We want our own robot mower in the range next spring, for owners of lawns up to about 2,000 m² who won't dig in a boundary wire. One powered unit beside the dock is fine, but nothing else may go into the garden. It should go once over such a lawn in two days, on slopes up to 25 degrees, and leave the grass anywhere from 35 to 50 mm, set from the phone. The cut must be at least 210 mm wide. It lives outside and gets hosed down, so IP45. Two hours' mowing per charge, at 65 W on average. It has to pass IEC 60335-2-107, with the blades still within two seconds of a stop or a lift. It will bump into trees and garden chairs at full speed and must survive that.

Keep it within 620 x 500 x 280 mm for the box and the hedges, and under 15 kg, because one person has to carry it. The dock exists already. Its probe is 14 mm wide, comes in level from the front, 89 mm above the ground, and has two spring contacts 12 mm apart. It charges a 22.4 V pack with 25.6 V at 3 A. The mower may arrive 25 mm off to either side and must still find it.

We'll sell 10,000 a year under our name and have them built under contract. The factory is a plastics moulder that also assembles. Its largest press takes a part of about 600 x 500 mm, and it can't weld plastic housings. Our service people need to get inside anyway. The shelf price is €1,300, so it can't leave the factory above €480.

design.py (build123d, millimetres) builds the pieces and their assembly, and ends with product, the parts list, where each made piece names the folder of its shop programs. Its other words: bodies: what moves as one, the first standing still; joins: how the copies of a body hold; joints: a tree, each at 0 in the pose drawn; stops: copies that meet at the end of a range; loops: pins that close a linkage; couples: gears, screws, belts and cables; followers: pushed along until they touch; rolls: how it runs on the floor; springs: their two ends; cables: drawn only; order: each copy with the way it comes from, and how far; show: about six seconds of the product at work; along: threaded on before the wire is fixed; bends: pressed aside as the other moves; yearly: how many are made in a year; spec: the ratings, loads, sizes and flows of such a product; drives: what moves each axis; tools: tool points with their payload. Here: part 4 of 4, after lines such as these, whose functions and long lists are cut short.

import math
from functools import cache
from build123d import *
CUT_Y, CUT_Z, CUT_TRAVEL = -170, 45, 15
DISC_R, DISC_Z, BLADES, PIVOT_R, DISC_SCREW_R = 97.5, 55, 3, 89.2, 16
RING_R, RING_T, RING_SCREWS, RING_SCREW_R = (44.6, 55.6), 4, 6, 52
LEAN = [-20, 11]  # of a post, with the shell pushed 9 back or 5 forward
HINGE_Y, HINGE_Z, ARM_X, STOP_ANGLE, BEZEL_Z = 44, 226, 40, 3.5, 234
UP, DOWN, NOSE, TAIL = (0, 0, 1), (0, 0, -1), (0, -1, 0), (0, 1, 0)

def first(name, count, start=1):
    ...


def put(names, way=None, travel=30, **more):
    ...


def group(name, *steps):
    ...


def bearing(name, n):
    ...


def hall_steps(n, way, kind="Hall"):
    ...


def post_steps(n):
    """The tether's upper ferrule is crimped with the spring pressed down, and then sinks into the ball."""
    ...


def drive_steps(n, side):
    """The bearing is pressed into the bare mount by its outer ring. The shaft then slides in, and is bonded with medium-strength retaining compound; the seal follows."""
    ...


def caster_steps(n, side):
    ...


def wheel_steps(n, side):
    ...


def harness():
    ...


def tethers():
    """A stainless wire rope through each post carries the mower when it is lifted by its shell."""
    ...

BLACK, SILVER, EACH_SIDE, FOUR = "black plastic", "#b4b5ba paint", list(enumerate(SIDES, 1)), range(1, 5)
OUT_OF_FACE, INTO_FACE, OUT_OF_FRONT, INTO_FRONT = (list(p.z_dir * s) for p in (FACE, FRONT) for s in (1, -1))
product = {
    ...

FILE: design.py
    # Rails
    #   Battery: 22.4 V (25.6 V full), 15 A fuse on the main board; 13 A with all motors at their peak and the wheel brakes open; thermistor in the same lead.
    #   Charge: 25.6 V, 3 A from the nose contacts, on two poles each of the nose socket, through a 5 A fuse, a shunt, a switch and a diode that
    #   keeps the contacts dead. The switch is open unless the controller closes it: from 0 to 45 C, until the current falls to 0.35 A.
    #   5 V, 3 A (TPS5430): vision computer, RTK receiver, console, the motors' Hall sensors. 3.3 V, 0.2 A (AMS1117): controller, sensor boards, encoder.
    #   The power key or the dock starts the 5 V converter; the controller then holds it on, and lets go to switch off.
    #   The dock starts it through an 18 V zener, so that a flat pack is first trickled up with no load on it.
    # Motors, each on its own lead; all brake electrically. Only the two wheels' plugs are alike
    #   Wheels: 3 A peak, and blade: 6.5 A peak; a DRV8316 (8 A) each, with three phases and the Hall sensors on 8.5 A Micro-Fit pins.
    #   Wheel brakes: 3 W each, by a transistor and two more pins of the wheel's plug, hold them open while the mower drives or coasts.
    #   Height: 0.35 A limit, which is twice its rated thrust, DRV8871, with its encoder; the home Hall board sets its zero.
    # Sensors
    #   Stop button and the two rear posts: a two-channel Hall board each, inside the lid; it switches at 10 mT, between 6 far and 17 near.
    #   Casters: a potted switch over each stem. One caster may drop into a hollow; both drop when the nose or the whole mower is lifted.
    #   The rear posts rise when the tail is lifted, by the shell or by the bumper, which raises them by 4. The inertial sensor tells of tilt.
    #   Latches: either stop channel or the watchdog trips all drives; either rear post or both casters trip the blade. Gates then short the
    #   windings at once, until a restart at the keypad; a trip of all drives also closes the wheel brakes, which hold the mower on a slope. Three brake transistors take the
    #   blade's short from its bridge, which is switched off 1.5 s later. A cut lead reads as pressed or lifted.
    #   Bump: two boards with linear sensors under the shell's magnets, zeroed in the dock; 3 of shift takes 16 N and a sixth of the field.
    #   The buffers then take the 1 J of full speed within 6 more, at 31 N a millimetre each.
    #   Rain electrodes: yellow wires to an analogue input. They, stop, lifts and bumps share one loom and one plug.
    #   Display, keys, headlights and range sensor: display board, by the grey loom.
    #   Camera and one radio antenna: vision computer. GNSS antenna and the other radio antenna: RTK receiver.
    # The leads to the lid have a tied loop of 120 beyond their forks, so that it can be stood on edge to unplug them
    "cables": [*harness(), *tethers()],
    "order": [
        put("Tub-1"), put("Vent-1", UP), put("Nose socket-1", UP), put("Nose socket nut-1", DOWN),
        put("Rear bumper-1", TAIL), put(first("Bumper washer", 4), TAIL, 40), put(first("Bumper screw", 4), TAIL, 45),
        *[step for n, s in EACH_SIDE for step in drive_steps(n, s)],
        group("nose", put("Front beam-1"), *post_steps(1), *post_steps(2), put(first("Buffer", 2), NOSE), put(first("Buffer nut", 2), TAIL),
              group("funnel", put("Funnel-1"), put("Contact block-1", TAIL), put(first("Charging contact", 2), TAIL, 35)), put("@funnel", NOSE), put(first("Funnel screw", 2), TAIL, 20),
              *[step for n, s in EACH_SIDE for step in caster_steps(n, s)]),
        put("@nose", DOWN, 90), put(first("Beam screw", 4), DOWN), put("Nose plug-1", DOWN),
        put(first("Guide rod", 2), UP), put("Bellows-1", DOWN, 40), put("Bellows ring-1", DOWN, 45), put(first("Ring screw", RING_SCREWS), DOWN, 45),
        group("cup", put("Motor cup-1"), put("Lead nut-1", UP), put(first("Nut screw", 2), UP), put("Home magnet-1", UP)),
        put("@cup", UP, 115), put("Motor O-ring-1", UP, 90), put(["Blade motor-1", "Blade spindle-1"], UP, 100), put("Blade guard-1", DOWN, 40), put(first("Guard screw", 4), DOWN),
        group("tower", put("Tower-1"), put(bearing("Screw", 1), UP), put("Lead screw-1", DOWN, 80), put(["Height motor-1", "Height shaft-1"], DOWN, 75), put(first("Height motor screw", 2), UP),
              put("Height pinion-1", UP), put("Height gear-1", UP), put("Gear clip-1", (-1, 0, 0), 10), *hall_steps(4, UP)),
        put("@tower", UP, 80), put(first("Tower screw", 4), UP),  # the gear is turned to run the lead screw into its nut
        put(first("Battery pad", 2), UP, 80), put("Battery-1", UP, 80), group("strap", put("Battery strap-1"), put(first("Battery pad", 2, 3), DOWN, 70)), put("@strap", UP, 65),
        put(first("Strap screw", 2), UP, 60),
        put("Main board-1", UP), put(first("Main board screw", 5), UP), put("Heat spreader-1", UP, 40), put("Vision computer-1", UP, 40), put(first("Vision screw", 4), UP),
        put("RTK receiver-1", UP, 40), put(first("RTK screw", 2), UP), put("Rim seal-1", UP),
        group("lid", put("Lid-1"), *post_steps(3), *post_steps(4), *hall_steps(3, DOWN), *hall_steps(1, DOWN, "Bump"), *hall_steps(2, DOWN, "Bump"),
              put(first("Radio antenna", 2), DOWN), put("Stop spring-1", UP),
              group("button", put("Stop button-1"), put("Stop magnet-1", DOWN)), put("@button", UP), put("Stop bezel-1", UP, 35), put(first("Bezel screw", 4), UP), put(first("Rain electrode", 4), UP, 35),
              group("console", put("Console-1"), put("Console gasket-1", DOWN), put("Display window-1", UP), put("Overlay-1", UP), put("Keypad-1", DOWN),
                    group("display", put("Display board-1"), put("Display-1", UP)), put("@display", DOWN, 45), put(first("Display screw", 5), DOWN),
                    put(first("LED board", 2), OUT_OF_FRONT),
                    group("fascia", put("Fascia-1"), put(first("Lamp lens", 2), INTO_FRONT)), put("@fascia", OUT_OF_FRONT), put(first("Fascia screw", 4), INTO_FRONT, 12),
                    put("Range sensor-1", NOSE), put("Grommet-1", UP),
                    put("Ground plate-1", UP), put(first("Antenna screw", 2), UP), put("GNSS antenna-1", UP),
                    group("hood", put("Camera hood-1"),
                          group("camera", put("Camera bezel-1"), put("Camera window-1", OUT_OF_FACE), put("Camera-1", INTO_FACE), put(first("Camera screw", 2), INTO_FACE)), put("@camera", OUT_OF_FACE)),
                    put("@hood", UP, 45), put(first("Hood washer", 4), DOWN), put(first("Hood screw", 4), DOWN)),
              put("@console", UP, 60), put(first("Console screw", 4), DOWN, 40)),
        put("@lid", UP, 70), put(first("Rim screw", 14), UP, 16),
        *[step for n, s in EACH_SIDE for step in wheel_steps(n, s)],
        put("Disc hub-1", DOWN), put("Hub washer-1", DOWN), put("Hub screw-1", DOWN),
        group("disc", put("Blade disc-1"), put(first("Blade insert", BLADES), DOWN), put(first("Blade", BLADES), DOWN), put(first("Blade screw", BLADES), DOWN)),
        put("@disc", DOWN), put(first("Disc screw", 3), DOWN),
        group("shell", put("Shell-1"), put(first("Post socket", 4), DOWN), put(first("Socket screw", 8), DOWN), put(first("Bump magnet", 2), DOWN)), put("@shell", UP, 220),
    ],
    "show": [
        {"light": True, "seconds": 0.3}, {"move": {"height": -CUT_TRAVEL}, "seconds": 1},
        {"move": {"roll": 450, "disc": -2160}, "seconds": 2.5, "steady": True},
        {"move": {"post 1": LEAN[0]}, "seconds": 0.3},
        {"move": {"post 1": 0, "roll": 300, "right swivel": 180, "left swivel": -180, "height": CUT_TRAVEL, "disc": -3240}, "seconds": 1.5},
        {"move": {"stop": STOP_ANGLE}, "seconds": 0.4}, {"move": {"stop": 0}, "seconds": 0.3},
    ],
    "spec": {"size": [450, 560, 250], "grams": 13000, "volts": 22.4, "watts": 65, "ip": 45, "run_hours": 2},
}
